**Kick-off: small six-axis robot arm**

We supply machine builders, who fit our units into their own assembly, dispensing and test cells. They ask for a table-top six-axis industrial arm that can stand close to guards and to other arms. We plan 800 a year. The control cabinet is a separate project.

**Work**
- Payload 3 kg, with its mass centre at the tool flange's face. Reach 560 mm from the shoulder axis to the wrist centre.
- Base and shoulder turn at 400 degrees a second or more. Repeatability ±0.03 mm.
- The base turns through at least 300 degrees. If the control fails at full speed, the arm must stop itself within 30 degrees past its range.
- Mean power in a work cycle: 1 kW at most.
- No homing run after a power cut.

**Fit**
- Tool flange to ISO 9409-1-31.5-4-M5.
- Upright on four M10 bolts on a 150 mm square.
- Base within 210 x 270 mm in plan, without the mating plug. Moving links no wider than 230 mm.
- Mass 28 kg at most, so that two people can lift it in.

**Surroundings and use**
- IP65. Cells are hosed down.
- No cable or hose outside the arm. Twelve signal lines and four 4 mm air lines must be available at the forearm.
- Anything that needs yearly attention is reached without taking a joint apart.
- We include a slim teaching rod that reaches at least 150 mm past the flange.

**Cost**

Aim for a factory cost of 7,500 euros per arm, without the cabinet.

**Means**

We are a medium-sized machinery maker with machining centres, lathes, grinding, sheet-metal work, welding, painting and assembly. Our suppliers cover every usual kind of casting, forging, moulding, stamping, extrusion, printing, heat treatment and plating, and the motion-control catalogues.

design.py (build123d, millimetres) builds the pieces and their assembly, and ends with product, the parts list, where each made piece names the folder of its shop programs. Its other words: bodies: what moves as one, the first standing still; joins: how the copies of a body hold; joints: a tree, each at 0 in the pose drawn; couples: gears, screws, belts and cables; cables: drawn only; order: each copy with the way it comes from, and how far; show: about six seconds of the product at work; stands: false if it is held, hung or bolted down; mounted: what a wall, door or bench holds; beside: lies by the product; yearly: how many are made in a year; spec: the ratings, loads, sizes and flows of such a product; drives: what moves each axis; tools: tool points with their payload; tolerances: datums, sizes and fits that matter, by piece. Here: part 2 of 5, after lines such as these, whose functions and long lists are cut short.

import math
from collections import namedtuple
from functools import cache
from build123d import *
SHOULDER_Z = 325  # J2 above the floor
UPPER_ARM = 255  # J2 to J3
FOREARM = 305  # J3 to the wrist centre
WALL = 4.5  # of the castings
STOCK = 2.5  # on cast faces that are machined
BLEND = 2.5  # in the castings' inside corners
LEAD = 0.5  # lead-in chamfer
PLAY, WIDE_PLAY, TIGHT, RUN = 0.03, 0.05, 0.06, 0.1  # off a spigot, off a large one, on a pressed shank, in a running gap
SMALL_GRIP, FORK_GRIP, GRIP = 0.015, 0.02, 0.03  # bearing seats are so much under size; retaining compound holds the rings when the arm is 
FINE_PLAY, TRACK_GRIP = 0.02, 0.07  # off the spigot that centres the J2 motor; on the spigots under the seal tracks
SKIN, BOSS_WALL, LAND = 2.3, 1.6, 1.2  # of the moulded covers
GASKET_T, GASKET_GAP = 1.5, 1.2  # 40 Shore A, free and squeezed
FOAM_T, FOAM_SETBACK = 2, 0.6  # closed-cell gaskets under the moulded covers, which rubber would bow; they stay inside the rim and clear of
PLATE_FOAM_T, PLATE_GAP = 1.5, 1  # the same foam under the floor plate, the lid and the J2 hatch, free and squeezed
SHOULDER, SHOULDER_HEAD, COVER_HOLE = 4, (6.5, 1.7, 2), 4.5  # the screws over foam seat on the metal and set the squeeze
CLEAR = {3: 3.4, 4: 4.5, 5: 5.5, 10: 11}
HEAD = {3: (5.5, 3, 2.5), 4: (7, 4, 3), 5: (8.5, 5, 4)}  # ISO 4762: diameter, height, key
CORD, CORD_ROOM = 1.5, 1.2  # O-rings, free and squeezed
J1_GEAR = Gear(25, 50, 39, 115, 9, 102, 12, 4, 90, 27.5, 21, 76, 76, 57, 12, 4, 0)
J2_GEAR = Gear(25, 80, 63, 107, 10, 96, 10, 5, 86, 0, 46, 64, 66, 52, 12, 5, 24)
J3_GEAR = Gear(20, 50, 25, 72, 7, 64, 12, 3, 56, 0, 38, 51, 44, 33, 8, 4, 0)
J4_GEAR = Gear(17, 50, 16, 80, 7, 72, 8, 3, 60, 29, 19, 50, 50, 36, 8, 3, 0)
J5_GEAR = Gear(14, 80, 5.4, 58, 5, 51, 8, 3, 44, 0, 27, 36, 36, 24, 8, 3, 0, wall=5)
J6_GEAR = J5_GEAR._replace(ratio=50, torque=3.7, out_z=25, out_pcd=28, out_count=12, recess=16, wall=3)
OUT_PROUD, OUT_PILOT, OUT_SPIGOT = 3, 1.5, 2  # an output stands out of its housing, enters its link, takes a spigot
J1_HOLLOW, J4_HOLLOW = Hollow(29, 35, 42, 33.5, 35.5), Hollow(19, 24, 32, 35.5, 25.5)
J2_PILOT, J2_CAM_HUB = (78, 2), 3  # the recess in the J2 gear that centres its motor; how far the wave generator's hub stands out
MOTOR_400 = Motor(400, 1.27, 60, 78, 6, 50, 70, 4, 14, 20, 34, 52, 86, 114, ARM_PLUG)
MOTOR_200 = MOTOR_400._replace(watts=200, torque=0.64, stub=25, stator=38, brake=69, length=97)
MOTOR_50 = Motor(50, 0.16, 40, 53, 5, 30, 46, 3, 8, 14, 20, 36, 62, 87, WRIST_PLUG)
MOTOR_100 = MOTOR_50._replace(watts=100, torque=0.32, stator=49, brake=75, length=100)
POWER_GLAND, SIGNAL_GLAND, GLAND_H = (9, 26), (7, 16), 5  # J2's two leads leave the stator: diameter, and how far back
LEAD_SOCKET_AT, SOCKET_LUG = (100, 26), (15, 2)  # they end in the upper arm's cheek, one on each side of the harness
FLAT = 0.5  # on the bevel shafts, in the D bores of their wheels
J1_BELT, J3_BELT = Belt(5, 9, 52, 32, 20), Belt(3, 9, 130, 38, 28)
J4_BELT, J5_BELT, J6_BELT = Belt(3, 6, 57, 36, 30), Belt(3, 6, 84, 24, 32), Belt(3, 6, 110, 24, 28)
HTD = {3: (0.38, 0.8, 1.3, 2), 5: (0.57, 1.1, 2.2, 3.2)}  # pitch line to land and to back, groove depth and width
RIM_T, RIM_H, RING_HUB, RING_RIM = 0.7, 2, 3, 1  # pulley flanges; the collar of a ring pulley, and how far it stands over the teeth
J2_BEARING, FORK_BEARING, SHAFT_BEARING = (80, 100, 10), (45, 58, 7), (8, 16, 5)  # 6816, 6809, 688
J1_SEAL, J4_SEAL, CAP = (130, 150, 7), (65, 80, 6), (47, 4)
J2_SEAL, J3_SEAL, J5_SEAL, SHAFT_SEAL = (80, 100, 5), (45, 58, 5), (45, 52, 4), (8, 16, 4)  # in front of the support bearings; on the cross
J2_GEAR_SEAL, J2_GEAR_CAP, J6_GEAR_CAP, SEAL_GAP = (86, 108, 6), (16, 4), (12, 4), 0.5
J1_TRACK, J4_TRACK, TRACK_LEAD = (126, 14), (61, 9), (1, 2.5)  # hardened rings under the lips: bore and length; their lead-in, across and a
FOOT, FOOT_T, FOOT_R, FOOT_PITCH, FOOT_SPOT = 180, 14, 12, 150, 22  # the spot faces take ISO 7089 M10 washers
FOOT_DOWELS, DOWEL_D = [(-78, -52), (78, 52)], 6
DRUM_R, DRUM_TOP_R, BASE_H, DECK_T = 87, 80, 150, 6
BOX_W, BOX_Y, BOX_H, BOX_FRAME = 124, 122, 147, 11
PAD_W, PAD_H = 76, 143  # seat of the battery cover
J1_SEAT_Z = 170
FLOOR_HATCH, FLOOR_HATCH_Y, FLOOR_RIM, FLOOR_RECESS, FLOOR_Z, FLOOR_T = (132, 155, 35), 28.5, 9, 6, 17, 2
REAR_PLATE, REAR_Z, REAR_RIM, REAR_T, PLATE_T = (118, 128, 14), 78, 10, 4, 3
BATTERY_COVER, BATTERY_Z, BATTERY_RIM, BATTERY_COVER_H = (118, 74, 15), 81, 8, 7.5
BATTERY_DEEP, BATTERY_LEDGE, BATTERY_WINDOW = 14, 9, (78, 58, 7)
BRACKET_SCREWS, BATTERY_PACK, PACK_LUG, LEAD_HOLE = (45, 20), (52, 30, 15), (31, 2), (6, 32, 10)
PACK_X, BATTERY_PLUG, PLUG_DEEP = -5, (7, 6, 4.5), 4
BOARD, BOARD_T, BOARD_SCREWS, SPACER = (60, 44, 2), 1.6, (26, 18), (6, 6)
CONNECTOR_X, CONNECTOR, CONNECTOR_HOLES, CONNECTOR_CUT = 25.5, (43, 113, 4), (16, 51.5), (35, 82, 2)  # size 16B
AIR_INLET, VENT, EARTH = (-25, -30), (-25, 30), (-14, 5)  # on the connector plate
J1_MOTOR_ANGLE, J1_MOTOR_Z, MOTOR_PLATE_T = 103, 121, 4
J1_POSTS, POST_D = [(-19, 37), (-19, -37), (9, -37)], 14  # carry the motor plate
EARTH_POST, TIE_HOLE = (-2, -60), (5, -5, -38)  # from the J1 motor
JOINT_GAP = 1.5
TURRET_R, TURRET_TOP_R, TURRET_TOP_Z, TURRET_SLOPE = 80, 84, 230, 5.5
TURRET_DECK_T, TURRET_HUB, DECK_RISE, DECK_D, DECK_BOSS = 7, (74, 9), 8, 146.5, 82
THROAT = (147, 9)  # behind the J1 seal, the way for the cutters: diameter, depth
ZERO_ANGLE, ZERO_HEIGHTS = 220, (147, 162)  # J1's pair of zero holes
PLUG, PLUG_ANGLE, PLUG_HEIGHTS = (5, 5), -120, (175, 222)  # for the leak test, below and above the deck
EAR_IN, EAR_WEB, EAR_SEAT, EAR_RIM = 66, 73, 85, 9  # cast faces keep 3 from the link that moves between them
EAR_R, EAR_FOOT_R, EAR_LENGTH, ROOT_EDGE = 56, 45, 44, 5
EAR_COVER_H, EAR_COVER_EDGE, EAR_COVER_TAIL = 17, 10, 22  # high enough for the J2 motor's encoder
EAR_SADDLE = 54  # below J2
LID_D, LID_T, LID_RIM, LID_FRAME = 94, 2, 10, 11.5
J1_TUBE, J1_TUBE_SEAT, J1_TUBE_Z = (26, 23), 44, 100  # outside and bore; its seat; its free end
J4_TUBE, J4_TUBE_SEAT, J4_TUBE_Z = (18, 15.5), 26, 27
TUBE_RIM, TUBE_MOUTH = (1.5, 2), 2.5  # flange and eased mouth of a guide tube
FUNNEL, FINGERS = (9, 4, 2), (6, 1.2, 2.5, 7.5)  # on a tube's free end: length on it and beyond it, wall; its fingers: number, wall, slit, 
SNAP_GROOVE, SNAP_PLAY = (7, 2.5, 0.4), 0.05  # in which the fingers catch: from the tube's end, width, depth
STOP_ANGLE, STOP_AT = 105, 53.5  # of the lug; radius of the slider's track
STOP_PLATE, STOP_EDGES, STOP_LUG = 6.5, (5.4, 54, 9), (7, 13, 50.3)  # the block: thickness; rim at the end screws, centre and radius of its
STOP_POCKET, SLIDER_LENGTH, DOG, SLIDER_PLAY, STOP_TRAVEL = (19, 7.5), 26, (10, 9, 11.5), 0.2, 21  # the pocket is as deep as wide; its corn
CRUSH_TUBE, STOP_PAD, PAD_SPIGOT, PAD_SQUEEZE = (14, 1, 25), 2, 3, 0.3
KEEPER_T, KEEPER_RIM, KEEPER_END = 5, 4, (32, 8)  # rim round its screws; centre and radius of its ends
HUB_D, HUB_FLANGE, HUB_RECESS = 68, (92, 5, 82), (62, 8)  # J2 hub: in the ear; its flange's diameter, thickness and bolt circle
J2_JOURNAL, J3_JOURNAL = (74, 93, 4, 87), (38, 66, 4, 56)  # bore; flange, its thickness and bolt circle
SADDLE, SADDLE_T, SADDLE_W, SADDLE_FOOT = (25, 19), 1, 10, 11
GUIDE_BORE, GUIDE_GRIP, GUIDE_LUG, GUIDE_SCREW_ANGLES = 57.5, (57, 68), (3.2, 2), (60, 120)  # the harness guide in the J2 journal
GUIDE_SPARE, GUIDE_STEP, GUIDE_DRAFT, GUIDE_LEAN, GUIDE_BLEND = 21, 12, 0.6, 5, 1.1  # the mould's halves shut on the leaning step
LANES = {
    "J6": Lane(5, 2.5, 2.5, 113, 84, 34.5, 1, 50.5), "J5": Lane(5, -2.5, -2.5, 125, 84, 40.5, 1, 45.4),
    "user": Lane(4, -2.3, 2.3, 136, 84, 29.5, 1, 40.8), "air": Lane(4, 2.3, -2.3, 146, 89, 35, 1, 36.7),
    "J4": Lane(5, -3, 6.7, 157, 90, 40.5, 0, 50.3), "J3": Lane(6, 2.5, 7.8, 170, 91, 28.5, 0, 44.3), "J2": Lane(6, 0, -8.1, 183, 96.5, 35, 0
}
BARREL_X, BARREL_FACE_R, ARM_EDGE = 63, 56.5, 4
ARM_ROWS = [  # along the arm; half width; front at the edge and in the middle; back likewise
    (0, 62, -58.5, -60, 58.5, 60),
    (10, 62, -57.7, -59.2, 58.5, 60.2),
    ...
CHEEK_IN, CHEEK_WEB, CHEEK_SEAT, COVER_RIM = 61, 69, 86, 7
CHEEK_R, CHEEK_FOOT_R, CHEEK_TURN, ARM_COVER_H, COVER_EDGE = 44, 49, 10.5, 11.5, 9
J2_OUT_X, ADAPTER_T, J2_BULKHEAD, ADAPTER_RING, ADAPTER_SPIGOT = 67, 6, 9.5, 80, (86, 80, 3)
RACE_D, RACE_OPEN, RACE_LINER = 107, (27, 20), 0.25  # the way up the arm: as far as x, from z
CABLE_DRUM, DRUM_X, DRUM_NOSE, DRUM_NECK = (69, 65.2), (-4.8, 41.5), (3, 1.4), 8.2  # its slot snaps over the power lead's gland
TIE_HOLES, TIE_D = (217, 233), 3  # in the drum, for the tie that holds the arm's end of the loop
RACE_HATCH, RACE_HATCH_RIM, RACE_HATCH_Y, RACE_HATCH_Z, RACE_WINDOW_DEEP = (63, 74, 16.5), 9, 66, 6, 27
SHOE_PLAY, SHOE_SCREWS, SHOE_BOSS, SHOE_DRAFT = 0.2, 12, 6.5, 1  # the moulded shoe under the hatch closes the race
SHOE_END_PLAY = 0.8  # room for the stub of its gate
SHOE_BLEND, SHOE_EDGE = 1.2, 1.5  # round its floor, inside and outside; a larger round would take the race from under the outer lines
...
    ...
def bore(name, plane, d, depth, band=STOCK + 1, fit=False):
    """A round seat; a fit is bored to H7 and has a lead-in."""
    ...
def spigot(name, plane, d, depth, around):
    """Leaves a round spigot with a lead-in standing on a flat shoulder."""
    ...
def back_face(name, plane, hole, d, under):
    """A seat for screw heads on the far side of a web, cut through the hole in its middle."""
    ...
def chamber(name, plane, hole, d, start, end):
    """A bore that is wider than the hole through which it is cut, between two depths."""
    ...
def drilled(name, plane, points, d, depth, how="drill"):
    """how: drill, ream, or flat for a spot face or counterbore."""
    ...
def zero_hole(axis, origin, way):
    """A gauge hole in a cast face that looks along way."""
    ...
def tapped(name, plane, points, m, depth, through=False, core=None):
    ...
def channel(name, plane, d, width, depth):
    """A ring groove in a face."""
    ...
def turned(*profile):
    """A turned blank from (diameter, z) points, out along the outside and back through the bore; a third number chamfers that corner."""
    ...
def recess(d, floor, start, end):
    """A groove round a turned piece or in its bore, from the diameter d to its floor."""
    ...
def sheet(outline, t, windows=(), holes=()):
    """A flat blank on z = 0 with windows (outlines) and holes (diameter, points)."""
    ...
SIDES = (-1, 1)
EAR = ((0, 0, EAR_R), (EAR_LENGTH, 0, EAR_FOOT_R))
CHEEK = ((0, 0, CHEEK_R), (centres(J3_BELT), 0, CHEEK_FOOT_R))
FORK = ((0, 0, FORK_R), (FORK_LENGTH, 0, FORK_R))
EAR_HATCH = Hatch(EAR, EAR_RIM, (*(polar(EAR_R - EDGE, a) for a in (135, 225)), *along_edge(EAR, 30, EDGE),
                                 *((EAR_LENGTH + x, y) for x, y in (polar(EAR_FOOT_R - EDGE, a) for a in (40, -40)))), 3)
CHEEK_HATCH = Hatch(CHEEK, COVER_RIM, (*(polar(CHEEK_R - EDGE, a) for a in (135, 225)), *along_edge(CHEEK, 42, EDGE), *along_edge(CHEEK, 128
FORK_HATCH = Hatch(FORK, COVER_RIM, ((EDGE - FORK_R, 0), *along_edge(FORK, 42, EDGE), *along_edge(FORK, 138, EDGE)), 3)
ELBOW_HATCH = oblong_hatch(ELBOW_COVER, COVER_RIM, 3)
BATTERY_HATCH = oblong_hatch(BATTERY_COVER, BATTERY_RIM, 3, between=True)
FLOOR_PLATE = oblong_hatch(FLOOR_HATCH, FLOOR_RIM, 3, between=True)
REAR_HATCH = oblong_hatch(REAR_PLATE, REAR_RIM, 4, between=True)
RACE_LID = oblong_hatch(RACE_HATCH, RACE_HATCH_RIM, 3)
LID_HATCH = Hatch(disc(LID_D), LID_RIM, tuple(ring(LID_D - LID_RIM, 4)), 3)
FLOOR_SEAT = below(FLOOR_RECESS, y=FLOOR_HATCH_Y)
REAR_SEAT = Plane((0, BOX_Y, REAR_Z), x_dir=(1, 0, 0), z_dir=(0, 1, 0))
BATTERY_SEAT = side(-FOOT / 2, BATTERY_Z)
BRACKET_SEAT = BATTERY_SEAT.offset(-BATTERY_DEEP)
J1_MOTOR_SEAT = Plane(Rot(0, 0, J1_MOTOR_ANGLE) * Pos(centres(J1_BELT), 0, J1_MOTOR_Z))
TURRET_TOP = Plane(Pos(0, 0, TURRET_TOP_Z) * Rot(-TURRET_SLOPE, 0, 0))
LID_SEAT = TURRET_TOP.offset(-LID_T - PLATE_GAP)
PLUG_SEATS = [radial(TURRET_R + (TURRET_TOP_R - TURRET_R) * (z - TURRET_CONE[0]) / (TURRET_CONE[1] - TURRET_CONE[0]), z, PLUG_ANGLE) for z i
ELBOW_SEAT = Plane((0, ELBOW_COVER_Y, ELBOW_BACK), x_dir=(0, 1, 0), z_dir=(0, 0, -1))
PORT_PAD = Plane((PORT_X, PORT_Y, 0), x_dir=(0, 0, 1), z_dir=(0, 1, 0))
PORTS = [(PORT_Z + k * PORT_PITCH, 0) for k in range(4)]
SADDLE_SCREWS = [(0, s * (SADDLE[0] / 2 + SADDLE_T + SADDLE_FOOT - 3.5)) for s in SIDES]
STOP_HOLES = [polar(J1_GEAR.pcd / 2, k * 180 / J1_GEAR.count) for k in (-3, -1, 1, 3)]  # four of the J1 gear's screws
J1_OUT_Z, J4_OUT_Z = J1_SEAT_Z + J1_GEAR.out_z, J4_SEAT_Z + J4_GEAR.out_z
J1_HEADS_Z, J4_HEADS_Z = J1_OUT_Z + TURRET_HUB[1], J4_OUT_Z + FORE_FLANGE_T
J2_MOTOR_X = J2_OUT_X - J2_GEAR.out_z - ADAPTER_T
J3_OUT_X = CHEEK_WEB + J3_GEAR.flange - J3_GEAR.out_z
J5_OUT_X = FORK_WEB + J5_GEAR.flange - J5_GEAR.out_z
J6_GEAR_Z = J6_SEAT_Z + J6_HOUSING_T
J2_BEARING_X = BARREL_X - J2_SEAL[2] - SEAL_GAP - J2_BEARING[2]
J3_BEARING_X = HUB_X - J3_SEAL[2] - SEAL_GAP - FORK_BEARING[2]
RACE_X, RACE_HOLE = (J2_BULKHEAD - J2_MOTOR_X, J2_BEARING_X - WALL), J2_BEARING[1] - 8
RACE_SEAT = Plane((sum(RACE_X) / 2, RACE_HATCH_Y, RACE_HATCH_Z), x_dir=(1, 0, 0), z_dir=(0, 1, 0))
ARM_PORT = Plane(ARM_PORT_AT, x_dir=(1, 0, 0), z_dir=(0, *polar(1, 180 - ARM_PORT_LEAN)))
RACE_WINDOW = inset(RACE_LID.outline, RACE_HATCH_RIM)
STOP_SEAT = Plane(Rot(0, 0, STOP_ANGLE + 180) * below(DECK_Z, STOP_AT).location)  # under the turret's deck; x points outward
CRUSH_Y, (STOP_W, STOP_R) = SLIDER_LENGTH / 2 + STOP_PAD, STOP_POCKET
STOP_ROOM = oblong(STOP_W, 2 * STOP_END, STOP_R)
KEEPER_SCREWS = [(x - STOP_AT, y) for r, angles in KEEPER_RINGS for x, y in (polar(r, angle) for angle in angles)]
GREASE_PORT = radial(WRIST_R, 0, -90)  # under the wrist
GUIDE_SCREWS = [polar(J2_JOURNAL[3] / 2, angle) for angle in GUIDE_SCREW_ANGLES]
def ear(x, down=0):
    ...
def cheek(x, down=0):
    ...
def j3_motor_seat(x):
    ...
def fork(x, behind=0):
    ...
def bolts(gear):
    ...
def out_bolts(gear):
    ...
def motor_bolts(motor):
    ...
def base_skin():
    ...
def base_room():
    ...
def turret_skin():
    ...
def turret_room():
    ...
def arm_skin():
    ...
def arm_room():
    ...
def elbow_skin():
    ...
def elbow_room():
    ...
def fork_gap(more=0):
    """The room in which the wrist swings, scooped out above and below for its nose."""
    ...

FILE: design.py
@cache
def forearm_skin():
    out_z = J4_OUT_Z - OUT_PILOT
    sections = [flanked(z, half, -edge, -middle, edge, middle) for z, half, edge, middle in faired(FORE_ROWS, 24)]
    with BuildPart() as skin:
        loft(sections)
        add(round_end(sections[-1], 1))
        add(fork_gap(), mode=Mode.SUBTRACT)
        post(fork(FORK_PAD - STOCK), FORK_PAD_D, FORK_WEB - FORK_PAD)
        post(above(out_z - STOCK), J4_TRACK[0] + 2 * STOCK, FORE_ROWS[0][0] - out_z + 2 * STOCK)
    return skin.part


@cache
def forearm_room():
    rows = [(z, FORK_IN, edge - WALL + 2, middle - WALL) for z, _, edge, middle in FORE_ROWS]
    with BuildPart() as room:
        loft([flanked(z, half, -edge, -middle, edge, middle) for z, half, edge, middle in faired(rows, 16)])
        split(bisect_by=above(J4_HEADS_Z + STOCK))
        split(bisect_by=below(CAP_Z))
        add(fork_gap(WALL + 1), mode=Mode.SUBTRACT)
        slab(PORT_PAD.offset(-PORT_WALL), ((PORT_Z - 4, 0, PORT[0] / 2 + 2), (SOCKET_Z, 0, USER_SOCKET[0] / 2 + 2)), PORT_WALL, Mode.SUBTRACT)
        post(above(J4_OUT_Z - OUT_PILOT - STOCK - 1), J4_TUBE_SEAT - 2 * STOCK, FORE_FLANGE_T + 12)
        post(above(CAP_Z - 1), CAP[0] - 2 * STOCK, FOREARM - SCOOP[0][1] - CAP_Z + 2)
        for s, d in ((-1, J5_GEAR.body), (1, J5_SEAL[1])):
            slab(fork(s * (FORK_IN - 1)), oblong(*FORE_WINDOW), FORK_SEAT + STOCK - FORK_IN + 2)
            post(fork(s * (FORK_PAD - STOCK - 1)), d - 2 * STOCK, FORK_SEAT + 2 * STOCK - FORK_PAD + 2)
    return room.part


@cache
def wrist_skin():
    with BuildPart() as skin:
        post(side(WRIST_X + STOCK), 2 * WRIST_R, -2 * (WRIST_X + STOCK))
        post(above(0), 2 * NOSE_R, NOSE_Z + STOCK)
        fillet(skin.edges(Select.NEW), BLEND)
    return skin.part


@cache
def wrist_room():
    with BuildPart() as room:
        post(side(WRIST_X + STOCK + 1), FORK_BEARING[0] - 2 * STOCK, SHAFT_BEARINGS_AT[0] - WRIST_X - 1)
        post(side(WRIST_X), CHAMBER_D - 2 * STOCK, STOCK + WRIST_WEB - J5_OUT_X - WRIST_X)
        post(side(-J5_OUT_X - OUT_PILOT - STOCK), J5_GEAR.body + 2 - 2 * STOCK, WRIST_X - J5_OUT_X)
        post(above(0), J6_HOUSING_D - 2 * STOCK, NOSE_Z)
        post(above(J6_SEAT_Z + STOCK), J6_GEAR.od - 2 * STOCK, NOSE_Z - J6_SEAT_Z + 1)
    return room.part


# ================================================================ links, machined from the castings
def cover_seat(name, plane, hatch):
    face(f"{name} seat", plane, inset(hatch.outline, -2), band=hatch.rim + 4)
    tapped(f"{name} screws", plane, hatch.screws, hatch.m, 6)


def tube_seat(plane, d, web):
    """A guide tube goes in from the gear's side, and its flange lies sunk."""
    bore("guide tube flange", plane, d + 2 * TUBE_RIM[0] + 0.5, TUBE_RIM[1], band=6)
    bore("guide tube", plane.offset(-TUBE_RIM[1]), d, web - TUBE_RIM[1] + STOCK + 0.5, fit=True)


def make_base():
    floor, posts = below(0), inward(J1_MOTOR_SEAT.offset(MOTOR_PLATE_T))
    with BuildPart() as base:
        add(base_skin())
        add(base_room(), mode=Mode.SUBTRACT)
        face("foot", floor, oblong(FOOT + 16, FOOT / 2 + BOX_Y + 12, 12, y=(FOOT / 2 - BOX_Y) / 2), band=64)
        pocket("floor plate seat", FLOOR_SEAT.offset(FLOOR_RECESS), inset(FLOOR_PLATE.outline, -0.5), FLOOR_RECESS, band=FLOOR_RIM + 2)
        tapped("floor plate screws", FLOOR_SEAT, FLOOR_PLATE.screws, FLOOR_PLATE.m, 6.5)
        drilled("floor bolts", floor, four(FOOT_PITCH / 2, FOOT_PITCH / 2), CLEAR[10], FOOT_T + 1)
        drilled("floor dowels", floor, FOOT_DOWELS, DOWEL_D, 8, "ream")
        drilled("posts", posts.offset(STOCK + 1), [(x, -y) for x, y in (*J1_POSTS, EARTH_POST)], POST_D + 2, STOCK + 1, "flat")
        tapped("motor plate and earth", posts, [(x, -y) for x, y in (*J1_POSTS, EARTH_POST)], 4, 9)
        face("J1 gear seat", above(J1_SEAT_Z), disc(J1_TRACK[0] + 12), band=29)
        spigot("J1 seal track", above(J1_SEAT_Z), J1_TRACK[0] + TRACK_GRIP, J1_SEAT_Z - BASE_H, 2 * DRUM_TOP_R + 4)
        bore("J1 gear", above(J1_SEAT_Z), J1_GEAR.body, 14, fit=True)
        tapped("J1 gear screws", above(J1_SEAT_Z), bolts(J1_GEAR), J1_GEAR.screw, 13, through=True)
        drilled("floor bolt seats", above(2 * FOOT_T + 1), four(FOOT_PITCH / 2, FOOT_PITCH / 2), FOOT_SPOT, FOOT_T + STOCK, "flat")
        face("connector plate seat", REAR_SEAT.shift_origin((0, BOX_Y, BOX_H / 2)), oblong(BOX_W + 16, BOX_H + 10, 12), band=36)
        tapped("connector plate screws", REAR_SEAT, REAR_HATCH.screws, 4, 7.5)
        face("battery cover seat", BATTERY_SEAT.shift_origin((-FOOT / 2, 0, PAD_H / 2)), oblong(PAD_H + 14, PAD_W + 16, 12), band=40)
        tapped("battery cover screws", BATTERY_SEAT, BATTERY_HATCH.screws, 3, 6)
        pocket("battery bay", BATTERY_SEAT, inset(BATTERY_HATCH.outline, BATTERY_RIM), BATTERY_DEEP, band=16)
        tapped("bracket screws", BRACKET_SEAT, four(*BRACKET_SCREWS), 3, 6)
        zero_hole("J1", (*polar(DRUM_TOP_R + 0.3, ZERO_ANGLE), ZERO_HEIGHTS[0]), (*polar(1, ZERO_ANGLE), 0))
    return base.part


def make_turret():
    skirt, deck = below(BASE_H + JOINT_GAP), below(J1_OUT_Z - OUT_PILOT)
    with BuildPart() as turret:
        add(turret_skin())
        add(turret_room(), mode=Mode.SUBTRACT)
        face("skirt", skirt, disc(2 * TURRET_R + 6), band=18)
        bore("J1 seal", skirt, J1_SEAL[1], J1_SEAL[2] + 0.5, fit=True)
        bore("throat", skirt.offset(-J1_SEAL[2] - 0.5), *THROAT)
        face("hub", deck, disc(DECK_BOSS + 12), band=30)
        spigot("deck", deck, DECK_BOSS, DECK_RISE, DECK_D)
        bore("J1 output", deck, J1_GEAR.out_d, OUT_PILOT, band=20, fit=True)
        tube_seat(below(J1_OUT_Z), J1_TUBE_SEAT, TURRET_HUB[1])
        back_face("J1 screw heads", below(J1_OUT_Z), J1_TUBE_SEAT, *TURRET_HUB)
        drilled("J1 output screws", below(J1_OUT_Z), out_bolts(J1_GEAR), CLEAR[4], TURRET_HUB[1] + 1)
        pocket("J1 stop", STOP_SEAT, STOP_ROOM, STOP_W)
        tapped("keeper screws", STOP_SEAT, KEEPER_SCREWS, 4, 10.5)
        for s in SIDES:
            cover_seat("ear cover", ear(s * EAR_SEAT), EAR_HATCH)
            pocket("ear", ear(s * EAR_SEAT), inset(EAR, EAR_RIM), EAR_SEAT - EAR_WEB)
        bore("J2 hub", ear(-EAR_WEB), HUB_D, EAR_WEB - EAR_IN + 1, fit=True)
        tapped("J2 hub screws", ear(-EAR_WEB), ring(HUB_FLANGE[2], 12), 4, EAR_WEB - EAR_IN, through=True)
        tapped("earth screw", ear(-EAR_WEB, EAR_SADDLE), [(0, 0)], 4, EAR_WEB - EAR_IN, through=True)
        bore("J2 journal", ear(EAR_WEB), J2_BEARING[0], EAR_WEB - EAR_IN + 1, fit=True)
        tapped("J2 journal screws", ear(EAR_WEB), ring(J2_JOURNAL[3], 6), 3, EAR_WEB - EAR_IN, through=True)
        tapped("saddle screws", ear(EAR_WEB, EAR_SADDLE), SADDLE_SCREWS, 3, EAR_WEB - EAR_IN, through=True)
        pocket("lid seat", TURRET_TOP.offset(0.5), inset(LID_HATCH.outline, -0.5), LID_T + PLATE_GAP + 0.5, band=LID_RIM + 2)
        tapped("lid screws", LID_SEAT, LID_HATCH.screws, 3, 6)
        for seat in PLUG_SEATS:
            tapped("plug", seat.offset(0.5), [(0, 0)], PLUG[0], WALL + 2.5, through=True)
        zero_hole("J1", (*polar(TURRET_R + 0.6, ZERO_ANGLE), ZERO_HEIGHTS[1]), (*polar(1, ZERO_ANGLE), 0))
        zero_hole("J2", (-EAR_WEB, EAR_R, SHOULDER_Z), (0, 1, 0))
    return turret.part


def make_upper_arm():
    web = CHEEK_WEB - CHEEK_IN
    with BuildPart() as arm:
        add(arm_skin())
        add(arm_room(), mode=Mode.SUBTRACT)
        for s in SIDES:
            cover_seat("arm cover", cheek(s * CHEEK_SEAT), CHEEK_HATCH)
            pocket("cheek", cheek(s * CHEEK_SEAT), inset(CHEEK, COVER_RIM), CHEEK_SEAT - CHEEK_WEB)
            face("barrel", side(s * BARREL_X), disc(2 * BARREL_FACE_R + 4), band=16)
        bore("J2 gear and seal", side(-BARREL_X), J2_GEAR_SEAL[1], BARREL_X - J2_MOTOR_X, band=15, fit=True)
        bore("J2 adapter", side(-J2_MOTOR_X), ADAPTER_SPIGOT[0], J2_BULKHEAD + STOCK + 0.5, fit=True)
        tapped("J2 gear screws", side(-J2_MOTOR_X), bolts(J2_GEAR), J2_GEAR.screw, J2_BULKHEAD, through=True)
        bore("J3 gear", cheek(-CHEEK_WEB), J3_GEAR.body, web + 1, fit=True)
        tapped("J3 gear screws", cheek(-CHEEK_WEB), bolts(J3_GEAR), J3_GEAR.screw, web, through=True)
        tapped("J3 motor plate screws", j3_motor_seat(-CHEEK_WEB), ring(J3_PLATE_PCD, 4, 0), 3, 7)
        bore("J2 bearing and seal", side(BARREL_X), J2_BEARING[1] - GRIP, BARREL_X - J2_BEARING_X, band=5, fit=True)
        chamber("J2 cable race", side(BARREL_X), RACE_HOLE, RACE_D, BARREL_X - RACE_X[1], BARREL_X - RACE_X[0])
        cover_seat("race hatch", RACE_SEAT, RACE_LID)
        pocket("race hatch", RACE_SEAT, RACE_WINDOW, RACE_WINDOW_DEEP, band=6)
        bore("J3 journal", cheek(CHEEK_WEB), FORK_BEARING[0], web + 1, fit=True)
        tapped("J3 journal screws", cheek(CHEEK_WEB), ring(J3_JOURNAL[3], 6), 3, web, through=True)
        tapped("saddle screws", cheek(CHEEK_WEB, CHEEK_SADDLE), SADDLE_SCREWS, 3, 5)
        tapped("J2 lead sockets", cheek(CHEEK_WEB), [(LEAD_SOCKET_AT[0] - SOCKET_LUG[0], s * LEAD_SOCKET_AT[1]) for s in SIDES], 3, 5)
        tapped("plug", ARM_PORT.offset(0.5), [(0, 0)], PLUG[0], WALL + 1.5, through=True)
        zero_hole("J2", (10 - ARM_ROWS[0][1], ARM_ROWS[0][4] + 0.4, 0), (0, 1, 0))
        zero_hole("J3", (-CHEEK_WEB, 0, UPPER_ARM + CHEEK_R), (0, 0, 1))
    return arm.part


def make_elbow():
    output = side(-J3_OUT_X)
    with BuildPart() as elbow:
        add(elbow_skin())
        add(elbow_room(), mode=Mode.SUBTRACT)
        for s in SIDES:
            face("hub", side(s * HUB_X), disc(2 * HUB_R + 4), band=20)
        bore("J3 gear room", side(-HUB_X), J3_ROOM, HUB_X - J3_OUT_X - OUT_PILOT, band=20)
        bore("J3 output", output.offset(OUT_PILOT), J3_GEAR.out_d, OUT_PILOT, band=14, fit=True)
        bore("way for the back-facing cutter", output, HUB_HOLE, HUB_WEB + STOCK + 0.5)
        back_face("J3 screw heads", output, HUB_HOLE, J3_GEAR.out_pcd + 8, HUB_WEB)
        drilled("J3 output screws", output, out_bolts(J3_GEAR), CLEAR[4], HUB_WEB + 1)
        bore("J3 bearing and seal", side(HUB_X), FORK_BEARING[1] - FORK_GRIP, HUB_X - J3_BEARING_X, fit=True)
        face("neck", above(NECK_Z), disc(2 * ELBOW_ROWS[-1][1] + 4), band=12)
        bore("J4 seal and gear", above(NECK_Z), J4_SEAL[1], NECK_Z - J4_SEAT_Z, band=15, fit=True)
        bore("J4 gear", above(J4_SEAT_Z), J4_GEAR.body, J4_BULKHEAD + 1, fit=True)
        tapped("J4 gear screws", above(J4_SEAT_Z), bolts(J4_GEAR), J4_GEAR.screw, 6)
        face("elbow cover seat", ELBOW_SEAT, inset(ELBOW_HATCH.outline, -8), band=18)
        tapped("elbow cover screws", ELBOW_SEAT, ELBOW_HATCH.screws, 3, 6)
        zero_hole("J3", (5 - HUB_X, HUB_R, 0), (0, 1, 0))  # in line with the upper arm's at J3 = 90
        zero_hole("J4", (0, -ELBOW_ROWS[-1][3] - 0.8, J4_SEAT_Z - 4), (0, -1, 0))
    return elbow.part


def make_forearm():
    end, output, web = below(J4_OUT_Z - OUT_PILOT), below(J4_OUT_Z), FORK_WEB - FORK_IN
    with BuildPart() as forearm:
        add(forearm_skin())
        add(forearm_room(), mode=Mode.SUBTRACT)
        face("spigot end", end, disc(J4_TRACK[0] + 10), band=26)
        spigot("J4 seal track", end, J4_TRACK[0] + TRACK_GRIP, NECK_Z + NECK_GAP - J4_OUT_Z + OUT_PILOT, 2 * FORE_ROWS[0][3] + 6)
        bore("J4 output", end, J4_GEAR.out_d, OUT_PILOT, band=16, fit=True)
        tube_seat(output, J4_TUBE_SEAT, FORE_FLANGE_T)
        back_face("J4 screw heads", output, J4_TUBE_SEAT, J4_GEAR.out_pcd + 7, FORE_FLANGE_T)
        drilled("J4 output screws", output, out_bolts(J4_GEAR), CLEAR[3], FORE_FLANGE_T + 1)
        bore("key way for the J4 screws", above(FOREARM - SCOOP[0][1] + 1), CAP[0], FOREARM - SCOOP[0][1] - CAP_Z + 2)
        for s in SIDES:
            face("forearm cover seat", fork(s * FORK_SEAT), ((0, 0, FORK_R + 3), (FOREARM - NECK_Z - 20, 0, FORK_R + 3)), band=42)
            tapped("forearm cover screws", fork(s * FORK_SEAT), FORK_HATCH.screws, 3, 6)
        pocket("J5 belt bay", fork(-FORK_SEAT), inset(FORK, COVER_RIM), FORK_SEAT - FORK_WEB)
        bore("J5 gear", fork(-FORK_WEB), J5_GEAR.body, web + 1, fit=True)
        tapped("J5 gear screws", fork(-FORK_WEB), bolts(J5_GEAR), J5_GEAR.screw, web, through=True)
        tapped("J5 motor plate screws", fork(-FORK_WEB, centres(J5_BELT)), four(*SMALL_PLATE_SCREWS), 3, web, through=True)
        tapped("valve plate screws", fork(-FORK_WEB, FOREARM - VALVE_Z), [(0, s * SMALL_PLATE_SCREWS[1]) for s in SIDES], 3, web, through=True)
        pocket("J6 belt bay", fork(FORK_SEAT), ((2 * FORK_R - 10, 0, FORK_R - COVER_RIM), inset(FORK, COVER_RIM)[1]), FORK_SEAT - FORK_WEB)
        bore("J5 bearing", fork(FORK_SEAT), FORK_BEARING[1] - FORK_GRIP, FORK_SEAT - J5_BEARING_X, band=7, fit=True)
        bore("J5 seal", fork(J5_BEARING_X), J5_SEAL[1], J5_BEARING_X - FORK_PAD + STOCK + 0.5, fit=True)
        back_face("pad inside the fork", fork(J5_BEARING_X), J5_SEAL[1], FORK_PAD_D + 2, J5_BEARING_X - FORK_PAD)
        tapped("J6 motor plate screws", fork(FORK_WEB, centres(J6_BELT)), four(*SMALL_PLATE_SCREWS), 3, web, through=True)
        drilled("air port seats", PORT_PAD.offset(4), PORTS, PORT[0] + 1, 4, "flat")
        drilled("socket seat", PORT_PAD.offset(4), [(SOCKET_Z, 0)], USER_SOCKET[0] + 1, 4, "flat")
        tapped("air ports", PORT_PAD, PORTS, PORT[2], PORT_WALL, through=True)
        tapped("user socket", PORT_PAD, [(SOCKET_Z, 0)], USER_SOCKET[2], PORT_WALL, through=True)
        zero_hole("J4", (0, -FORE_ROWS[0][3], J4_HEADS_Z + 0.5), (0, -1, 0))
        zero_hole("J5", (1 - FORK_WEB, -FORK_R - 0.4, FOREARM), (0, -1, 0))
    return forearm.part

def make_wrist():
    output, cartridge, nose = side(-J5_OUT_X), side(SHAFT_BEARINGS_AT[0]), NOSE_Z - 0.5
    with BuildPart() as wrist:
        add(wrist_skin())
        add(wrist_room(), mode=Mode.SUBTRACT)
        for s in SIDES:
            face("flank", side(s * WRIST_X), disc(2 * WRIST_R + 4), band=22)
        bore("J5 gear room", side(-WRIST_X), J5_GEAR.body + 2, WRIST_X - J5_OUT_X - OUT_PILOT, band=None)
        bore("J5 output", output.offset(OUT_PILOT), J5_GEAR.out_d, OUT_PILOT, band=None, fit=True)
        drilled("J5 output screws", output, out_bolts(J5_GEAR), CLEAR[3], WRIST_WEB + 1)
        bore("cartridge", side(WRIST_X), FORK_BEARING[0], WRIST_X - SHAFT_BEARINGS_AT[0], band=10, fit=True)
        bore("bevel chamber", cartridge, CHAMBER_D, SHAFT_BEARINGS_AT[0] + J5_OUT_X - WRIST_WEB, band=None)
        tapped("cartridge screws", cartridge, ring(CARTRIDGE_PCD, 4), 3, 10)
        face("nose", above(nose), disc(2 * NOSE_R + 4), band=12, over=STOCK + 0.5)
        bore("J6 gear", above(nose), J6_GEAR.od, nose - J6_SEAT_Z, band=None, fit=True)
        bore("J6 input housing", above(J6_SEAT_Z), J6_HOUSING_D, J6_SEAT_Z - J6_HOUSING_D / 3, band=None, fit=True)
        tapped("J6 gear screws", above(J6_SEAT_Z), bolts(J6_GEAR), J6_GEAR.screw, 8)
        tapped("grease port", GREASE_PORT.offset(0.5), [(0, 0)], PLUG[0], WALL + 2.5, core=WRIST_R - CHAMBER_D / 2 + 2)
        zero_hole("J5", (5 - WRIST_X, -WRIST_R, 0), (0, -1, 0))
    return wrist.part


# ================================================================ moulded covers and their gaskets
def cover_body(hatch, high, edge, tail=0, hollow=False):
    """A cover's outside, or the room in it. Its edge is rounded, its far end fades over the tail, and its screws sit in scallops."""
    wall, boss = (SKIN, BOSS_WALL) if hollow else (0, 0)
    with BuildPart() as dome:
        for angle in range(0, 81, 16):
            fade, z = polar(1, angle)
            z *= (high - wall - LAND) / math.sin(math.radians(80))
            circles = inset(hatch.outline, wall + z * math.tan(math.radians(3)) + (edge - wall) * (1 - fade))
            with BuildSketch(above(LAND + z)):
                add(sketch(tuple((x - tail * (1 - fade) * (x > 0), y, r) for x, y, r in circles)))
        loft()
        extrude(dome.faces().sort_by(Axis.Z)[0], amount=LAND, dir=(0, 0, -1))
        with BuildPart(mode=Mode.SUBTRACT):
            for x, y in hatch.screws:
                us, vs, _ = zip(*hatch.outline)
                out = math.atan2(y - min(max(y, min(vs)), max(vs)), x - min(max(x, min(us)), max(us)))
                r = SHOULDER_HEAD[0] / 2 + 0.3 + boss
                slab(above(-1 if hollow else SKIN), ((x, y, r), (x + 8 * math.cos(out), y + 8 * math.sin(out), r + 0.8)), high + 2, taper=-1.5)
    return dome.part


def cover(hatch, high, edge, tail=0):
    with BuildPart() as shell:
        add(cover_body(hatch, high, edge, tail))
        add(cover_body(hatch, high, edge, tail, hollow=True), mode=Mode.SUBTRACT)
        post(Plane.XY, COVER_HOLE, SKIN, Mode.SUBTRACT, hatch.screws)
    note("cover", "cover", Plane.XY, hatch=hatch, high=high, edge=edge, tail=tail)
    return shell.part


def make_ear_cover():
    return cover(EAR_HATCH, EAR_COVER_H, EAR_COVER_EDGE, EAR_COVER_TAIL)


def make_arm_cover():
    return cover(CHEEK_HATCH, ARM_COVER_H, COVER_EDGE)


def make_forearm_cover():
    return cover(FORK_HATCH, FORE_COVER_H, FORE_COVER_EDGE, FORE_COVER_TAIL)


def make_elbow_cover():
    return cover(ELBOW_HATCH, ELBOW_COVER_H, COVER_EDGE, ELBOW_COVER_TAIL)


def make_battery_cover():
    return cover(BATTERY_HATCH, BATTERY_COVER_H, BATTERY_RIM / 2)


def gasket(hatch, t=GASKET_T, hole=None, setback=0):
    with BuildPart() as seal:
        sheet(inset(hatch.outline, setback), t, [inset(hatch.outline, hatch.rim)], [(hole or CLEAR[hatch.m], hatch.screws)])
    return seal.part


def make_ear_gasket():
    return gasket(EAR_HATCH, FOAM_T, SHOULDER, FOAM_SETBACK)


def make_arm_gasket():
    return gasket(CHEEK_HATCH, FOAM_T, SHOULDER, FOAM_SETBACK)


def make_forearm_gasket():
    return gasket(FORK_HATCH, FOAM_T, SHOULDER, FOAM_SETBACK)


def make_elbow_gasket():
    return gasket(ELBOW_HATCH, FOAM_T, SHOULDER, FOAM_SETBACK)


def make_battery_gasket():
    return gasket(BATTERY_HATCH, FOAM_T, SHOULDER, FOAM_SETBACK)


def make_floor_gasket():
    return gasket(FLOOR_PLATE, PLATE_FOAM_T, SHOULDER)


def make_connector_gasket():
    return gasket(REAR_HATCH)


def make_lid_gasket():
    return gasket(LID_HATCH, PLATE_FOAM_T, SHOULDER)


def make_j2_hatch_gasket():
    return gasket(RACE_LID, PLATE_FOAM_T, SHOULDER)


# ================================================================ sheet pieces
def make_floor_plate():
    with BuildPart() as plate:
        sheet(FLOOR_PLATE.outline, FLOOR_T, holes=[(COVER_HOLE, FLOOR_PLATE.screws)])
    return plate.part


def make_lid():
    with BuildPart() as lid:
        sheet(LID_HATCH.outline, LID_T, holes=[(COVER_HOLE, LID_HATCH.screws)])
    return lid.part


SHOE_HOLES = [(s * SHOE_SCREWS, 0) for s in SIDES]


def make_j2_hatch():
    with BuildPart() as hatch:
        sheet(RACE_LID.outline, LID_T, holes=[(COVER_HOLE, RACE_LID.screws), (CLEAR[3], SHOE_HOLES)])
    return hatch.part


CONNECTOR_SCREWS = [(CONNECTOR_X + x, y) for x, y in four(*CONNECTOR_HOLES)]


def make_connector_plate():
    top = above(REAR_T)
    with BuildPart() as plate:
        sheet(REAR_HATCH.outline, REAR_T, [oblong(*CONNECTOR_CUT, CONNECTOR_X)], [(CLEAR[4], REAR_HATCH.screws)])  # cut-out of a size 16B housing
        tapped("connector and earth", top, [*CONNECTOR_SCREWS, EARTH], 4, REAR_T, through=True)
        tapped("breather", top, [VENT], 6, REAR_T, through=True)
        tapped("air inlet", top, [AIR_INLET], 10, REAR_T, through=True)
    return plate.part


PACK_SCREWS = [(s * PACK_LUG[0], 0) for s in SIDES]


def make_battery_bracket():
    with BuildPart() as bracket:
        sheet(inset(BATTERY_HATCH.outline, BATTERY_RIM + 1), PLATE_T, [disc(*LEAD_HOLE)], [(CLEAR[3], four(*BRACKET_SCREWS))])
        tapped("board and battery", above(PLATE_T), [*four(*BOARD_SCREWS), *((PACK_X + x, y) for x, y in PACK_SCREWS)], 3, PLATE_T, through=True)
    return bracket.part


def motor_plate(outline, t, motor, openings):
    with BuildPart() as plate:
        sheet(outline, t, [*openings, disc(motor.pilot + 0.2)])
        tapped("motor screws", above(t), motor_bolts(motor), motor.screw, t, through=True)
    return plate.part


def make_j1_motor_plate():
    lugs = [(x, y, POST_D / 2 + 1) for x, y in J1_POSTS]
    nose = [(x, y, 5) for x, y in motor_bolts(MOTOR_400)]
    return motor_plate((nose[3], nose[0], lugs[0], nose[1], nose[2], *lugs[1:]), MOTOR_PLATE_T, MOTOR_400, [*slots(4, J1_POSTS), disc(*TIE_HOLE)])


def make_j3_motor_plate():
    return motor_plate(disc(J3_PLATE_D), MOTOR_PLATE_T, MOTOR_200, slots(3, ring(J3_PLATE_PCD, 4, 0), -J3_MOTOR_TURN - CHEEK_TURN))


def make_wrist_motor_plate():
    return motor_plate(oblong(*SMALL_PLATE), PLATE_T, MOTOR_50, slots(3, four(*SMALL_PLATE_SCREWS)))


def make_valve_plate():
    with BuildPart() as plate:
        sheet(oblong(*VALVE_PLATE), PLATE_T, holes=[(CLEAR[3], [(0, s * y) for s in SIDES for y in (VALVE_SCREWS, SMALL_PLATE_SCREWS[1])])])
    return plate.part


def make_j1_stop_keeper():
    """Screwed to the turret on both sides of the slider; it is hollowed to clear the hub."""
    *outer, last, _, _, first = [(x, y, KEEPER_RIM) for x, y in KEEPER_SCREWS]
    end, r = KEEPER_END
    with BuildPart() as keeper:
        sheet((*outer, (0, end, r), last, (-STOP_AT, 0, -DECK_BOSS / 2 - 0.6), first, (0, -end, r)), KEEPER_T, [oblong(DOG[0] + 0.6, DOG[1] + 2 * STOP_TRAVEL, 2.5)])
        drilled("keeper screws", above(KEEPER_T), KEEPER_SCREWS, CLEAR[4], KEEPER_T)
    return keeper.part


def make_cable_saddle():
    """A hat that holds the harness, in the turret's ear and in the upper arm's cheek."""
    half, high, t = SADDLE[0] / 2, SADDLE[1], SADDLE_T
    under = [(half + t + SADDLE_FOOT, 0), (half, 0), (half, high)]
    over = [(half + t + SADDLE_FOOT, t), (half + t, t), (half + t, high + t)]
    with BuildPart() as saddle:
        with BuildSketch(Plane.YZ):
            with BuildLine():
                for path, radii in ((under, (2 * t, t)), (over, (t, 2 * t))):
                    FilletPolyline(*path, *[(-y, z) for y, z in path[::-1]], radius=[*radii, *radii[::-1]])
                for s in SIDES:
                    Line((s * under[0][0], 0), (s * under[0][0], t))
            make_face()
        extrude(amount=SADDLE_W / 2, both=True)
        post(Plane.XY, CLEAR[3], t, Mode.SUBTRACT, SADDLE_SCREWS)
    return saddle.part


def tooth_radius(belt, teeth):
    return teeth * belt.pitch / (2 * math.pi) - HTD[belt.pitch][0]


def grooves(belt, teeth, z, length):
    """Cuts the grooves of an HTD pulley, from z upward."""
    _, _, depth, width = HTD[belt.pitch]
    with BuildSketch(above(z)) as gaps:
        with PolarLocations(tooth_radius(belt, teeth) - depth + width, teeth):
            SlotCenterToCenter(width, width)
    extrude(gaps.sketch, amount=length, mode=Mode.SUBTRACT)
    note("teeth", "belt grooves", above(z + length), teeth=teeth, root=tooth_radius(belt, teeth) - depth, width=width, depth=length)


def ring_pulley(belt, hollow):
    """Sits by its collar on the end of a hollow input shaft, which lies at z = 0."""
    od, wide = 2 * tooth_radius(belt, belt.gear_teeth), belt.width + 2
    with BuildPart() as pulley:
        turned((hollow.bore, wide), (od, wide), (od, 0), (od + 2 * RING_RIM, 0), (od + 2 * RING_RIM, -RING_HUB, 0.3), (hollow.end_d, -RING_HUB, LEAD), (hollow.end_d, 0), (hollow.bore, 0))
        grooves(belt, belt.gear_teeth, 0, wide)
        drilled("input screws", above(wide), ring(hollow.pcd, 6), CLEAR[3], wide)
    return pulley.part


def make_j1_pulley():
    return ring_pulley(J1_BELT, J1_HOLLOW)


def make_j4_pulley():
    return ring_pulley(J4_BELT, J4_HOLLOW)


def guide_tube(sizes, seat, head, free):
    """One piece with its pressed head and its flange, which the gear's face, on z = 0, shuts in; it stands free in the gear's fast shaft."""
    (d, bore_d), (rim, t), shank, (at, wide, deep) = sizes, TUBE_RIM, seat + TIGHT, SNAP_GROOVE
    with BuildPart() as guide:
        turned((bore_d, head, TUBE_MOUTH), (shank, head, LEAD), (shank, t), (seat + 2 * rim, t), (seat + 2 * rim, 0.2, 0.3), (d, 0.2), (d, -free, LEAD), (bore_d, -free, 0.2))
        recess(d, d - 2 * deep, at - free, at + wide - free)
    return guide.part


def guide_funnel(sizes):
    """Keeps the cables off the end of a guide tube, which lies on z = 0; its barbed fingers snap into the tube's groove."""
    (d, bore_d), (grip, nose, t), (count, finger, gap, length), (at, _, deep) = sizes, FUNNEL, FINGERS, SNAP_GROOVE
    socket, barb, mouth = d + 2 * SNAP_PLAY, d - 2 * (deep - SNAP_PLAY), bore_d - 0.4
    with BuildPart() as funnel:
        turned((barb, grip, LEAD), (socket + 2 * finger, grip, 0.2), (socket + 2 * finger, 0), (d + 2 * t, 0), (d + 2 * t, -nose, LEAD), (mouth, -nose, t), (mouth, 0, 0.2), (barb, 0))
        recess(barb, socket, 0, at + SNAP_PLAY)
        for angle in range(0, 360, 360 // count):
            slit("between two fingers", above(grip), [polar(r, angle) for r in (d / 2 - gap, d / 2 + gap)], gap, length)
    return funnel.part


def make_j1_guide_funnel():
    return guide_funnel(J1_TUBE)


def make_j4_guide_funnel():
    return guide_funnel(J4_TUBE)


def seal_track(track, seal):
    """Lies against its shoulder at z = 0; the lip climbs onto it over the cone at its free end."""
    (bore_d, length), (across, along), d = track, TRACK_LEAD, seal[0]
    with BuildPart() as sleeve:
        turned((bore_d, length), (d - 2 * across, length), (d, length - along), (d, 0), (bore_d, 0, LEAD))
    return sleeve.part


def make_j1_seal_track():
    return seal_track(J1_TRACK, J1_SEAL)


def make_j4_seal_track():
    return seal_track(J4_TRACK, J4_SEAL)


def tube(d, bore_d, length):
    with BuildPart() as piece:
        with BuildSketch():
            Circle(d / 2)
            Circle(bore_d / 2, mode=Mode.SUBTRACT)
        extrude(amount=length)
    return piece.part


def make_j1_guide_tube():
    return guide_tube(J1_TUBE, J1_TUBE_SEAT, TURRET_HUB[1], J1_OUT_Z - J1_TUBE_Z)


def make_j4_guide_tube():
    return guide_tube(J4_TUBE, J4_TUBE_SEAT, FORE_FLANGE_T, J4_OUT_Z - J4_TUBE_Z)


STOP_GRIP = STOP_PLATE - HEAD[4][1] - 0.2  # under the block's sunk screws


def make_j1_stop_block():
    """An arc that lies on the flange of the J1 gear, at z = 0; x counts from the J1 axis."""
    (rim, middle, shoulder), (lug, high, inner), t = STOP_EDGES, STOP_LUG, STOP_PLATE
    first, *_, last = [(x, y, rim) for x, y in STOP_HOLES]
    outline = (first, *((*polar(middle, s * 180 / J1_GEAR.count), shoulder) for s in SIDES), last, (0, 0, -J1_GEAR.body / 2 - 0.5))
    left, right, reach = last[0] - rim - 5, middle + shoulder + 3, last[1] + rim + 5
    blank = oblong(right - left, 2 * reach, 8.5, (left + right) / 2)
    with BuildPart() as block:
        slab(Plane.XY, outline, high)
        note("face", "top", above(high + 1), outline=blank, depth=1, band=None)
        note("face", "underside", below(-5), outline=blank, depth=5, band=None)
        note("outline", "plate", above(high), outline=outline, depth=high)
        for s in SIDES:
            pocket("step beside the lug", above(high), oblong(right - left + 6, reach - lug / 2, 8.5, (left + right + 6) / 2, s * (reach + lug / 2) / 2), high - t)
        pocket("step behind the lug", above(high), oblong(17.2, 26, 8.5, inner - 8.6), high - t)
        drilled("screw heads", above(t), STOP_HOLES, 7.6, t - STOP_GRIP, "flat")
        drilled("gear screws", above(STOP_GRIP), STOP_HOLES, CLEAR[4], STOP_GRIP)
    return block.part


def make_j1_stop_slider():
    """Slides on its keeper, at z = 0, through which its dog stands."""
    wide, (dog_w, dog_l, high) = STOP_W - SLIDER_PLAY, DOG
    outline = oblong(wide, SLIDER_LENGTH, 1)
    with BuildPart() as slider:
        slab(above(-wide), outline, wide + high)
        note("face", "top", above(high + 1), outline=inset(outline, -6), depth=1, band=None)
        note("face", "underside", below(-wide - 5), outline=inset(outline, -6), depth=5, band=None)
        note("outline", "body", above(high), outline=outline, depth=wide + high)
        for s in SIDES:
            pocket("step before the dog", above(high), oblong(wide + 14, 15, 6, 0, s * (dog_l + 15) / 2), high)
            pocket("step beside the dog", above(high), oblong(13, dog_l + 14, 6, s * (dog_w + 13) / 2), high)
    return slider.part


def make_j1_crush_tube():
    d, wall, length = CRUSH_TUBE
    return tube(d, d - 2 * wall, length)


def make_j2_hub():
    """Joins the output of the J2 gear, at z = 0, to the turret's ear."""
    (flange, t, pcd), (recess, floor), seat = HUB_FLANGE, HUB_RECESS, EAR_WEB - J2_OUT_X
    body, pilot, hole = HUB_D - WIDE_PLAY, J2_GEAR.recess - PLAY, J2_GEAR_CAP[0]
    with BuildPart() as hub:
        turned((recess, seat + t, LEAD), (flange, seat + t, LEAD), (flange, seat), (body, seat), (body, 0, LEAD), (pilot, 0), (pilot, -OUT_SPIGOT, LEAD),
               (hole, -OUT_SPIGOT), (hole, floor, LEAD), (recess, floor))
        drilled("ear screws", above(seat + t), ring(pcd, 12), CLEAR[4], t)
        drilled("output screws", above(floor), out_bolts(J2_GEAR), CLEAR[5], floor)
    return hub.part


def make_j2_adapter():
    """Centres the motor, at z = 0, in the recess of the J2 gear, and both in the arm's bulkhead."""
    top, rim, pilot, nose = above(ADAPTER_T), J2_GEAR.od - 0.3, J2_PILOT[0] - FINE_PLAY, ADAPTER_T + J2_PILOT[1] - 0.2
    d, room, deep = ADAPTER_SPIGOT
    with BuildPart() as adapter:
        turned((MOTOR_400.pilot, nose, LEAD), (pilot, nose, LEAD), (pilot, ADAPTER_T), (rim, ADAPTER_T, LEAD), (rim, 0, LEAD),
               (d - WIDE_PLAY, 0), (d - WIDE_PLAY, -deep, LEAD), (room, -deep, LEAD), (room, 0), (MOTOR_400.pilot, 0, LEAD))
        channel("O-ring", top, ADAPTER_RING + CORD, 2.5, CORD_ROOM)
        drilled("gear screws", top, bolts(J2_GEAR), CLEAR[J2_GEAR.screw], ADAPTER_T)
        tapped("motor screws", above(nose), motor_bolts(MOTOR_400), 4, nose, through=True)
    return adapter.part


def make_j2_cable_drum():
    """Covers the edges of the J2 motor, whose face lies on z = 0; its slot, on -x, passes the signal lead and snaps over the power lead's gland."""
    (d, bore_d), (along, across), (gland, back) = CABLE_DRUM, DRUM_NOSE, POWER_GLAND
    start, end = (-x - J2_MOTOR_X for x in DRUM_X)
    with BuildPart() as drum:
        turned((bore_d, start, LEAD), (d, start, LEAD), (d, end + along), (d - 2 * across, end), (bore_d, end))
        pocket("slot", radial(d / 2, 0, 180), ((-back, 0, DRUM_NECK / 2), (start + 1, 0, DRUM_NECK / 2)), d - bore_d)
        bore("gland", radial(d / 2, -back, 180), gland + 2 * RUN, d - bore_d, band=None)
        for angle in TIE_HOLES:
            drilled("tie", radial(d / 2, start - 2 * TIE_D, angle), [(0, 0)], TIE_D, (d - bore_d) / 2 + 0.5)
    return drum.part


def shoe_body(wall=0):
    """The shoe's outside, or the room in it."""
    axis = Plane((RACE_HATCH[0] / 2, RACE_HATCH_Z, -RACE_HATCH_Y - PLATE_GAP), x_dir=(0, 0, 1), z_dir=(1, 0, 0))
    wide, long, corner = RACE_HATCH
    with BuildPart() as body:
        slab(Plane.XY, inset(oblong(wide, long - 2 * (SHOE_END_PLAY - SHOE_PLAY), corner), RACE_HATCH_RIM + SHOE_PLAY + wall), -RACE_WINDOW_DEEP - PLATE_GAP, taper=SHOE_DRAFT)
        post(axis, RACE_D + 2 * (wall - RACE_LINER), -RACE_HATCH[0], Mode.SUBTRACT)
        for point in SHOE_HOLES if wall else ():
            slab(Plane.XY, disc(SHOE_BOSS, *point), -RACE_WINDOW_DEEP, Mode.SUBTRACT, -SHOE_DRAFT)
        fillet(body.faces().filter_by(GeomType.CYLINDER).sort_by(SortBy.AREA)[-1].edges(), SHOE_BLEND if wall else SHOE_EDGE)
    return body.part


def make_j2_hatch_shoe():
    """Fills the hatch's window, under its plate at z = 0, and carries the race on."""
    with BuildPart() as shoe:
        add(shoe_body())
        add(shoe_body(SKIN), mode=Mode.SUBTRACT)
        tapped("hatch screws", Plane.XY, SHOE_HOLES, 3, 9, core=11.5)
    return shoe.part


def journal(sizes, d, length, guide_screws=()):
    """A hollow pin for a support bearing, its seal and the cables; its flange lies on z = 0."""
    bore_d, flange, t, pcd = sizes
    with BuildPart() as pin:
        turned((bore_d, t, 1.5), (flange, t, 0.3), (flange, 0), (d, 0), (d, -length, 1), (bore_d, -length, 1.2))
        drilled("flange screws", above(t), ring(pcd, 6), CLEAR[3], t)
        if guide_screws:
            tapped("guide screws", above(t), guide_screws, 3, t, through=True)
    return pin.part


def make_j2_journal():
    return journal(J2_JOURNAL, J2_BEARING[0] - WIDE_PLAY, EAR_WEB - J2_BEARING_X, GUIDE_SCREWS)


def make_j3_journal():
    return journal(J3_JOURNAL, FORK_BEARING[0] - WIDE_PLAY, CHEEK_WEB - J3_BEARING_X + 1)


def guide_ring():
    """The ribbed ring of the cable guide, from z = 0 down; the grooves that take no line keep its walls even."""
    r, length, first, last = J2_JOURNAL[0] / 2, EAR_WEB + J2_JOURNAL[2] - GUIDE_GRIP[0], LANES["J6"], LANES["J2"]
    spare = [(last.groove + k * (360 + first.groove - last.groove) / (GUIDE_SPARE + 1), last.d) for k in range(1, GUIDE_SPARE + 1)]
    with BuildPart() as ribs:
        slab(below(0), disc(2 * r - 0.2), length, taper=GUIDE_DRAFT)
        slab(below(0), disc(GUIDE_BORE), length, Mode.SUBTRACT, -GUIDE_DRAFT)
        for angle, d in (*((lane.groove, lane.d) for lane in LANES.values()), *spare):
            with BuildPart(mode=Mode.SUBTRACT) as groove:
                slab(below(0), tuple((*polar(at, angle), d / 2 - 0.1) for at in (r - last.d + d / 2, r + 1)), length, taper=-GUIDE_DRAFT)
                fillet(groove.faces().sort_by(Axis.Z)[-1].edges(), GUIDE_BLEND)
    return ribs.part


def guide_step():
    """The room over the low side of the cable guide, where the lines bend in."""
    r, step = J2_JOURNAL[0] / 2, GUIDE_GRIP[1] - EAR_WEB - J2_JOURNAL[2]
    with BuildPart() as room:
        slab(above(step), oblong(3 * r, 2 * r, 5, 0, GUIDE_STEP - r), GUIDE_LUG[1] - step, taper=-GUIDE_LEAN)
        fillet(room.faces().sort_by(Axis.Z)[0].edges(), GUIDE_BLEND)
    return room.part


def make_j2_cable_guide():
    """Holds each line still in the J2 journal, whose flange ends on z = 0, and keeps it off the motor that turns inside."""
    (lug, t), r = GUIDE_LUG, J2_JOURNAL[0] / 2
    with BuildPart() as guide:
        add(guide_ring())
        post(Plane.XY, 2 * r - 0.2, t)
        for x, y in GUIDE_SCREWS:
            slab(Plane.XY, ((0.75 * x, 0.75 * y, lug), (x, y, lug)), t)
        post(Plane.XY, GUIDE_BORE, t, Mode.SUBTRACT)
        post(Plane.XY, CLEAR[3], t, Mode.SUBTRACT, GUIDE_SCREWS)
        add(guide_step(), mode=Mode.SUBTRACT)
    return guide.part


def make_j4_motor_mount():
    """A plate for the motor, at z = 0, on two legs that stand on the J4 gear; x runs from the gear to the motor."""
    near, far = MOUNT_ENDS
    outline, motor = oblong(near + far, MOUNT_W, 12, (far - near) / 2), above(MOUNT_T, centres(J4_BELT))
    legs = [oblong(*MOUNT_LEG[::-1], 2, 0, s * (MOUNT_W - MOUNT_LEG[0] - 1) / 2) for s in SIDES]
    with BuildPart() as mount:
        slab(Plane.XY, outline, MOUNT_T)
        for leg in legs:
            slab(Plane.XY, leg, MOUNT_H)
        note("face", "legs", above(MOUNT_H + 1), outline=oblong(MOUNT_LEG[1] + 8, MOUNT_W + 12, 12), depth=1, band=None)
        note("face", "underside", below(-5), outline=inset(tuple((x, -y, r) for x, y, r in outline[::-1]), -8), depth=5, band=None)
        note("islands", "legs", above(MOUNT_H), outline=outline, islands=legs, depth=MOUNT_H - MOUNT_T)
        note("outline", "plate", above(MOUNT_T), outline=outline, depth=MOUNT_T)
        bore("motor spigot", motor, MOTOR_100.pilot, MOUNT_T, band=None, fit=True)
        bore("cable way", above(MOUNT_T), MOUNT_HOLE, MOUNT_T, band=None)
        for top, depth in ((above(MOUNT_H), MOUNT_H / 2), (below(0), MOUNT_H / 2 + 0.5)):
            for slot in slots(3, MOUNT_SCREWS, wide=MOUNT_SLOT):
                pocket("slot for a leg screw", top, slot, depth)
        tapped("motor screws", below(0, centres(J4_BELT)), motor_bolts(MOTOR_100), 3, MOUNT_T, through=True)
    return mount.part


def bearing_bores(end):
    """The bore of a housing for two 688 bearings with a shoulder between them, from its inner end to its outer one."""
    (first, second), od, wide = SHAFT_BEARINGS_AT, SHAFT_BEARING[1] - SMALL_GRIP, SHAFT_BEARING[2]
    return (od, first, 0.3), (od, first + wide), (od - 2.5, first + wide), (od - 2.5, second), (od, second), (od, end, 0.3)


def make_wrist_cartridge():
    """Journal of J5 and housing of the cross shaft; z counts from the wrist centre."""
    d, start, (rim, play) = FORK_BEARING[0] - WIDE_PLAY, SHAFT_BEARINGS_AT[0], CARTRIDGE_RIM
    shoulder = J5_BEARING_X + FORK_BEARING[2] + play
    with BuildPart() as cartridge:
        turned((rim, CARTRIDGE_END, 0.3), (rim, shoulder), (d, shoulder), (d, start, 1), *bearing_bores(CARTRIDGE_END))
        drilled("screw heads", above(CARTRIDGE_END), ring(CARTRIDGE_PCD, 4), 6, CARTRIDGE_END - CARTRIDGE_HEADS, "flat")
        drilled("wrist screws", above(CARTRIDGE_HEADS), ring(CARTRIDGE_PCD, 4), CLEAR[3], CARTRIDGE_HEADS - start)
    return cartridge.part


def make_j6_input_housing():
    flange, d = J6_GEAR.od - PLAY, J6_HOUSING_D - PLAY
    with BuildPart() as housing:
        turned((flange, J6_GEAR_Z, 0.3), (flange, J6_SEAT_Z, 0.3), (d, J6_SEAT_Z), (d, SHAFT_BEARINGS_AT[0], LEAD), *bearing_bores(J6_GEAR_Z))
        drilled("gear screws", above(J6_GEAR_Z), bolts(J6_GEAR), CLEAR[3], J6_HOUSING_T)
    return housing.part


def flat(d, start, end):
    """A flat that drives a D bore and takes its set screw, on the +x side of a shaft."""
    with Locations((d / 2 - FLAT, 0, start)):
        Box(2 * FLAT, d, end - start, align=(Align.MIN, Align.CENTER, Align.MIN), mode=Mode.SUBTRACT)
    note("flat on shaft", "flat", radial(d / 2, 0), d=d, start=start, end=end)


def make_bevel_shaft():
    (start, end), (collar, t), d = SHAFT_ENDS, COLLAR, SHAFT_D
    shoulder = SHAFT_BEARINGS_AT[1] + SHAFT_BEARING[2]
    with BuildPart() as shaft:
        turned((0, end), (d, end, LEAD), (d, shoulder + t), (collar, shoulder + t), (collar, shoulder), (d, shoulder), (d, start, LEAD), (0, start))
        flat(SHAFT_BEARING[0], start, SHAFT_BEARINGS_AT[0] - 1)
        flat(SHAFT_BEARING[0], SHAFT_FLAT_X, end)
        tapped("end screw", above(end), [(0, 0)], 3, 7.5)
    return shaft.part
